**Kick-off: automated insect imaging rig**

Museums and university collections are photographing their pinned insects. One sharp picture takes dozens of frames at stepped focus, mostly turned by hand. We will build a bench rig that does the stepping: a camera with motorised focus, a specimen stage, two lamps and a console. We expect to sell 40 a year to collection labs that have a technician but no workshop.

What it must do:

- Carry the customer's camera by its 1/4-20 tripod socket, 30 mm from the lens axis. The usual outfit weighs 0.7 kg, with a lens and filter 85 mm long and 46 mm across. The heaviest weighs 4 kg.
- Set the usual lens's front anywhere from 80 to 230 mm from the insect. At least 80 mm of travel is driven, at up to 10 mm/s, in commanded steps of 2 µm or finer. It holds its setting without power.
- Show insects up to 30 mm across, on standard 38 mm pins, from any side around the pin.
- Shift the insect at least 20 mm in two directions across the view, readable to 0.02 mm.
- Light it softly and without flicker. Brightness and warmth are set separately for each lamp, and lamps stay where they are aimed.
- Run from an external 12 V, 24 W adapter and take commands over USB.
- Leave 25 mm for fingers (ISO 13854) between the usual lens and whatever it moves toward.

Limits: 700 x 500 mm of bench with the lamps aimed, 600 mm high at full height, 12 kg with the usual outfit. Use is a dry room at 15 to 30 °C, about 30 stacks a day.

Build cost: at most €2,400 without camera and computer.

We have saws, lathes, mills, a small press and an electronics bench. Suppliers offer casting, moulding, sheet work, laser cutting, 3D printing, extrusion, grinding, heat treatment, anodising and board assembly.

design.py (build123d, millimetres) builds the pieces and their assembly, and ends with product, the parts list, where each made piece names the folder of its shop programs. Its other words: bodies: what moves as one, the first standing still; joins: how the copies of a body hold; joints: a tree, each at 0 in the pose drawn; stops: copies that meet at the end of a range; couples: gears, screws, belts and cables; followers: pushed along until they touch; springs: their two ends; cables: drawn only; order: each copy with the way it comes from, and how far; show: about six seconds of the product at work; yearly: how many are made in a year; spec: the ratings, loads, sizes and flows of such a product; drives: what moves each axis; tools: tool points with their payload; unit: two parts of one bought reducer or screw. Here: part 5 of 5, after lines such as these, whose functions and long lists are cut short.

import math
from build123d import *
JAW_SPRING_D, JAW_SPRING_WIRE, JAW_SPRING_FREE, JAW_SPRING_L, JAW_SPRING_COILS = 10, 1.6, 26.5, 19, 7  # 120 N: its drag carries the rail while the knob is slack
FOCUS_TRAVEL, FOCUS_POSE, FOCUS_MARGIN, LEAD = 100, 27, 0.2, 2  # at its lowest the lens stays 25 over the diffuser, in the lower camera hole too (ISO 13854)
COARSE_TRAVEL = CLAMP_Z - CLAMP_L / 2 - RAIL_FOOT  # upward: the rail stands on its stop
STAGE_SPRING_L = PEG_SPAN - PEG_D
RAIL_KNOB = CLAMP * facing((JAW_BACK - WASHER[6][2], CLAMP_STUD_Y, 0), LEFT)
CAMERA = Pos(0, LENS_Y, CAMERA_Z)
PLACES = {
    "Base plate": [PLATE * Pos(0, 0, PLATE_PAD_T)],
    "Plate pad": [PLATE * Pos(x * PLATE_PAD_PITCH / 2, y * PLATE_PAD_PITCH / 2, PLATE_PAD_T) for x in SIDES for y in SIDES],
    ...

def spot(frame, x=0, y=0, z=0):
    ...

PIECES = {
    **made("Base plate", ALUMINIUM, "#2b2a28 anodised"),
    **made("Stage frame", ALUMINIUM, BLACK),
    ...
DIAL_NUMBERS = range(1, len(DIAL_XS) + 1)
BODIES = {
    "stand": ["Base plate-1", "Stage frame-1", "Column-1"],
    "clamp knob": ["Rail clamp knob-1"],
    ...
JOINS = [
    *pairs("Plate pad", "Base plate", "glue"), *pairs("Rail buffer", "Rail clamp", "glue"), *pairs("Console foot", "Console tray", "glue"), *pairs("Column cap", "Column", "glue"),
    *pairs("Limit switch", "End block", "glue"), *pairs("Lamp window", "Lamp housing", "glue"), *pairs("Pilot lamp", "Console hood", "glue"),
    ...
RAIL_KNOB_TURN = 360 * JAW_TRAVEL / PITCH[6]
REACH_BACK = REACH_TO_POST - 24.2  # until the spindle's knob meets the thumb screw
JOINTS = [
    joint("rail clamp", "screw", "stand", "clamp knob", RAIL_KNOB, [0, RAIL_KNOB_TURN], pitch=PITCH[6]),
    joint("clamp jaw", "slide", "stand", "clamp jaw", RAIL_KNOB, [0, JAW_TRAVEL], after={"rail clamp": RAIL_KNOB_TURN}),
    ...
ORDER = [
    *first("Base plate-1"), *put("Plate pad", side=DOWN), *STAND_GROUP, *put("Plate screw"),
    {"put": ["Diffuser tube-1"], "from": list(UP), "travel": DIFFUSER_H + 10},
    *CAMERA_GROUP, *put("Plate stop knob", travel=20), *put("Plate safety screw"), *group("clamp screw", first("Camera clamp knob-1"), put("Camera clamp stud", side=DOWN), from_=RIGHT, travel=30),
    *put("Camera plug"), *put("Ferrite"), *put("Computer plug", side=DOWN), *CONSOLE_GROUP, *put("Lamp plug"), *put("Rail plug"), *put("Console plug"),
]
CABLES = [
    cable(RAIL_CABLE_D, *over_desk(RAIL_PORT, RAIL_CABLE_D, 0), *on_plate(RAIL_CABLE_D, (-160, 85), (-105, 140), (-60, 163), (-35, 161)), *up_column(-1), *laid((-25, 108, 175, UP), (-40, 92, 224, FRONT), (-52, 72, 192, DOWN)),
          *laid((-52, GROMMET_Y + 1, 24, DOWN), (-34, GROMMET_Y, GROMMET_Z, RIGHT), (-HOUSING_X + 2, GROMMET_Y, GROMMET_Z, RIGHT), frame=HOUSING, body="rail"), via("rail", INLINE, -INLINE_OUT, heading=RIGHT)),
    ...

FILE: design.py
product = {
    "name": "Automated insect imaging rig",
    "yearly": 40,
    "pieces": PIECES,
    "bodies": BODIES,
    "joins": JOINS,
    "joints": JOINTS,
    "stops": [
        {"joint": "rail clamp", "at": RAIL_KNOB_TURN, "between": ["Rail clamp knob-1", "Clamp stud-1"]},
        {"joint": "holder reach.slide", "at": -REACH_BACK, "between": ["Spindle knob-1", "Thumb screw-1"]},
        {"joint": "coarse height", "at": 0, "between": ["Rail stop screw-1", "Rail buffer-1"]},
        {"joint": "coarse height", "at": COARSE_TRAVEL, "between": ["Motor plate-1", "Rail clamp-1"]},
    ],
    "couples": [{"follows": "lead screw", "drive": "focus", "ratio": -360 / LEAD, "between": ["Lead screw-1", "Lead nut-1"], "unit": True}],
    "followers": [
        {"joint": "home switch", "between": ["Switch plunger-1", "Slider-1"], "toward": -1},
        {"joint": "top switch", "between": ["Switch plunger-2", "Slider-1"], "toward": -1},
        {"joint": "stage y", "between": ["Micrometer thimble-1", "Floor anvil-1"], "toward": 1},
        {"joint": "stage x", "between": ["Micrometer thimble-2", "Saddle anvil-1"], "toward": -1},
    ],
    "springs": [
        {"copy": "Jaw spring-1", "from": ["clamp jaw", spot(RAIL_KNOB)], "to": ["clamp knob", spot(RAIL_KNOB, z=JAW_SPRING_L)]},
        {"copy": "Stage spring-1", "from": ["saddle", spot(PLACES["Stage spring"][0])], "to": ["stand", spot(PLACES["Stage spring"][0], z=STAGE_SPRING_L)]},
        {"copy": "Stage spring-2", "from": ["saddle", spot(PLACES["Stage spring"][1])], "to": ["table", spot(PLACES["Stage spring"][1], z=STAGE_SPRING_L)]},
    ],
    "cables": CABLES,
    "order": ORDER,
    "drives": [{"joint": "focus", "by": ["Focus motor-1", "Focus motor shaft-1"], "rated": 85, "peak": 170, "speed": 10, "brake": False}],
    "tools": [{"on": "Camera plate-1", "at": spot(CAMERA), "payload_kg": 4}],
    "show": [
        {"move": {"rail clamp": 180, "right elbow": 30, "left elbow": 30, "right shoulder.tilt": 10, "left shoulder.lean": -10}, "seconds": 0.6},
        {"move": {"coarse height": 60, "right wrist.turn": 25, "left wrist.turn": -25}, "seconds": 0.6},
        {"move": {"coarse height": 0, "right wrist.turn": 0, "left wrist.turn": 0}, "seconds": 0.6},
        {"move": {"rail clamp": 0, "right elbow": 0, "left elbow": 0, "right shoulder.tilt": 0, "left shoulder.lean": 0}, "seconds": 0.6},
        {"light": True, "seconds": 0.2},
        {"move": {"focus": 60, "specimen turn": 180, "x micrometer": 5760, **{f"dial {k}": 120 for k in DIAL_NUMBERS}}, "seconds": 1},
        {"move": {"x micrometer": 0, "y micrometer": 5760}, "seconds": 0.6},
        {"move": {"focus": 10, "y micrometer": 0}, "seconds": 0.6},
        *[step for height in (0, -8, -16, -24) for step in ({"move": {"focus": height}, "seconds": 0.3}, {"move": {}, "seconds": 0.1})],
    ],
    "spec": {"grams": 10000, "volts": 12, "watts": 24},  # the mass is an estimate
}
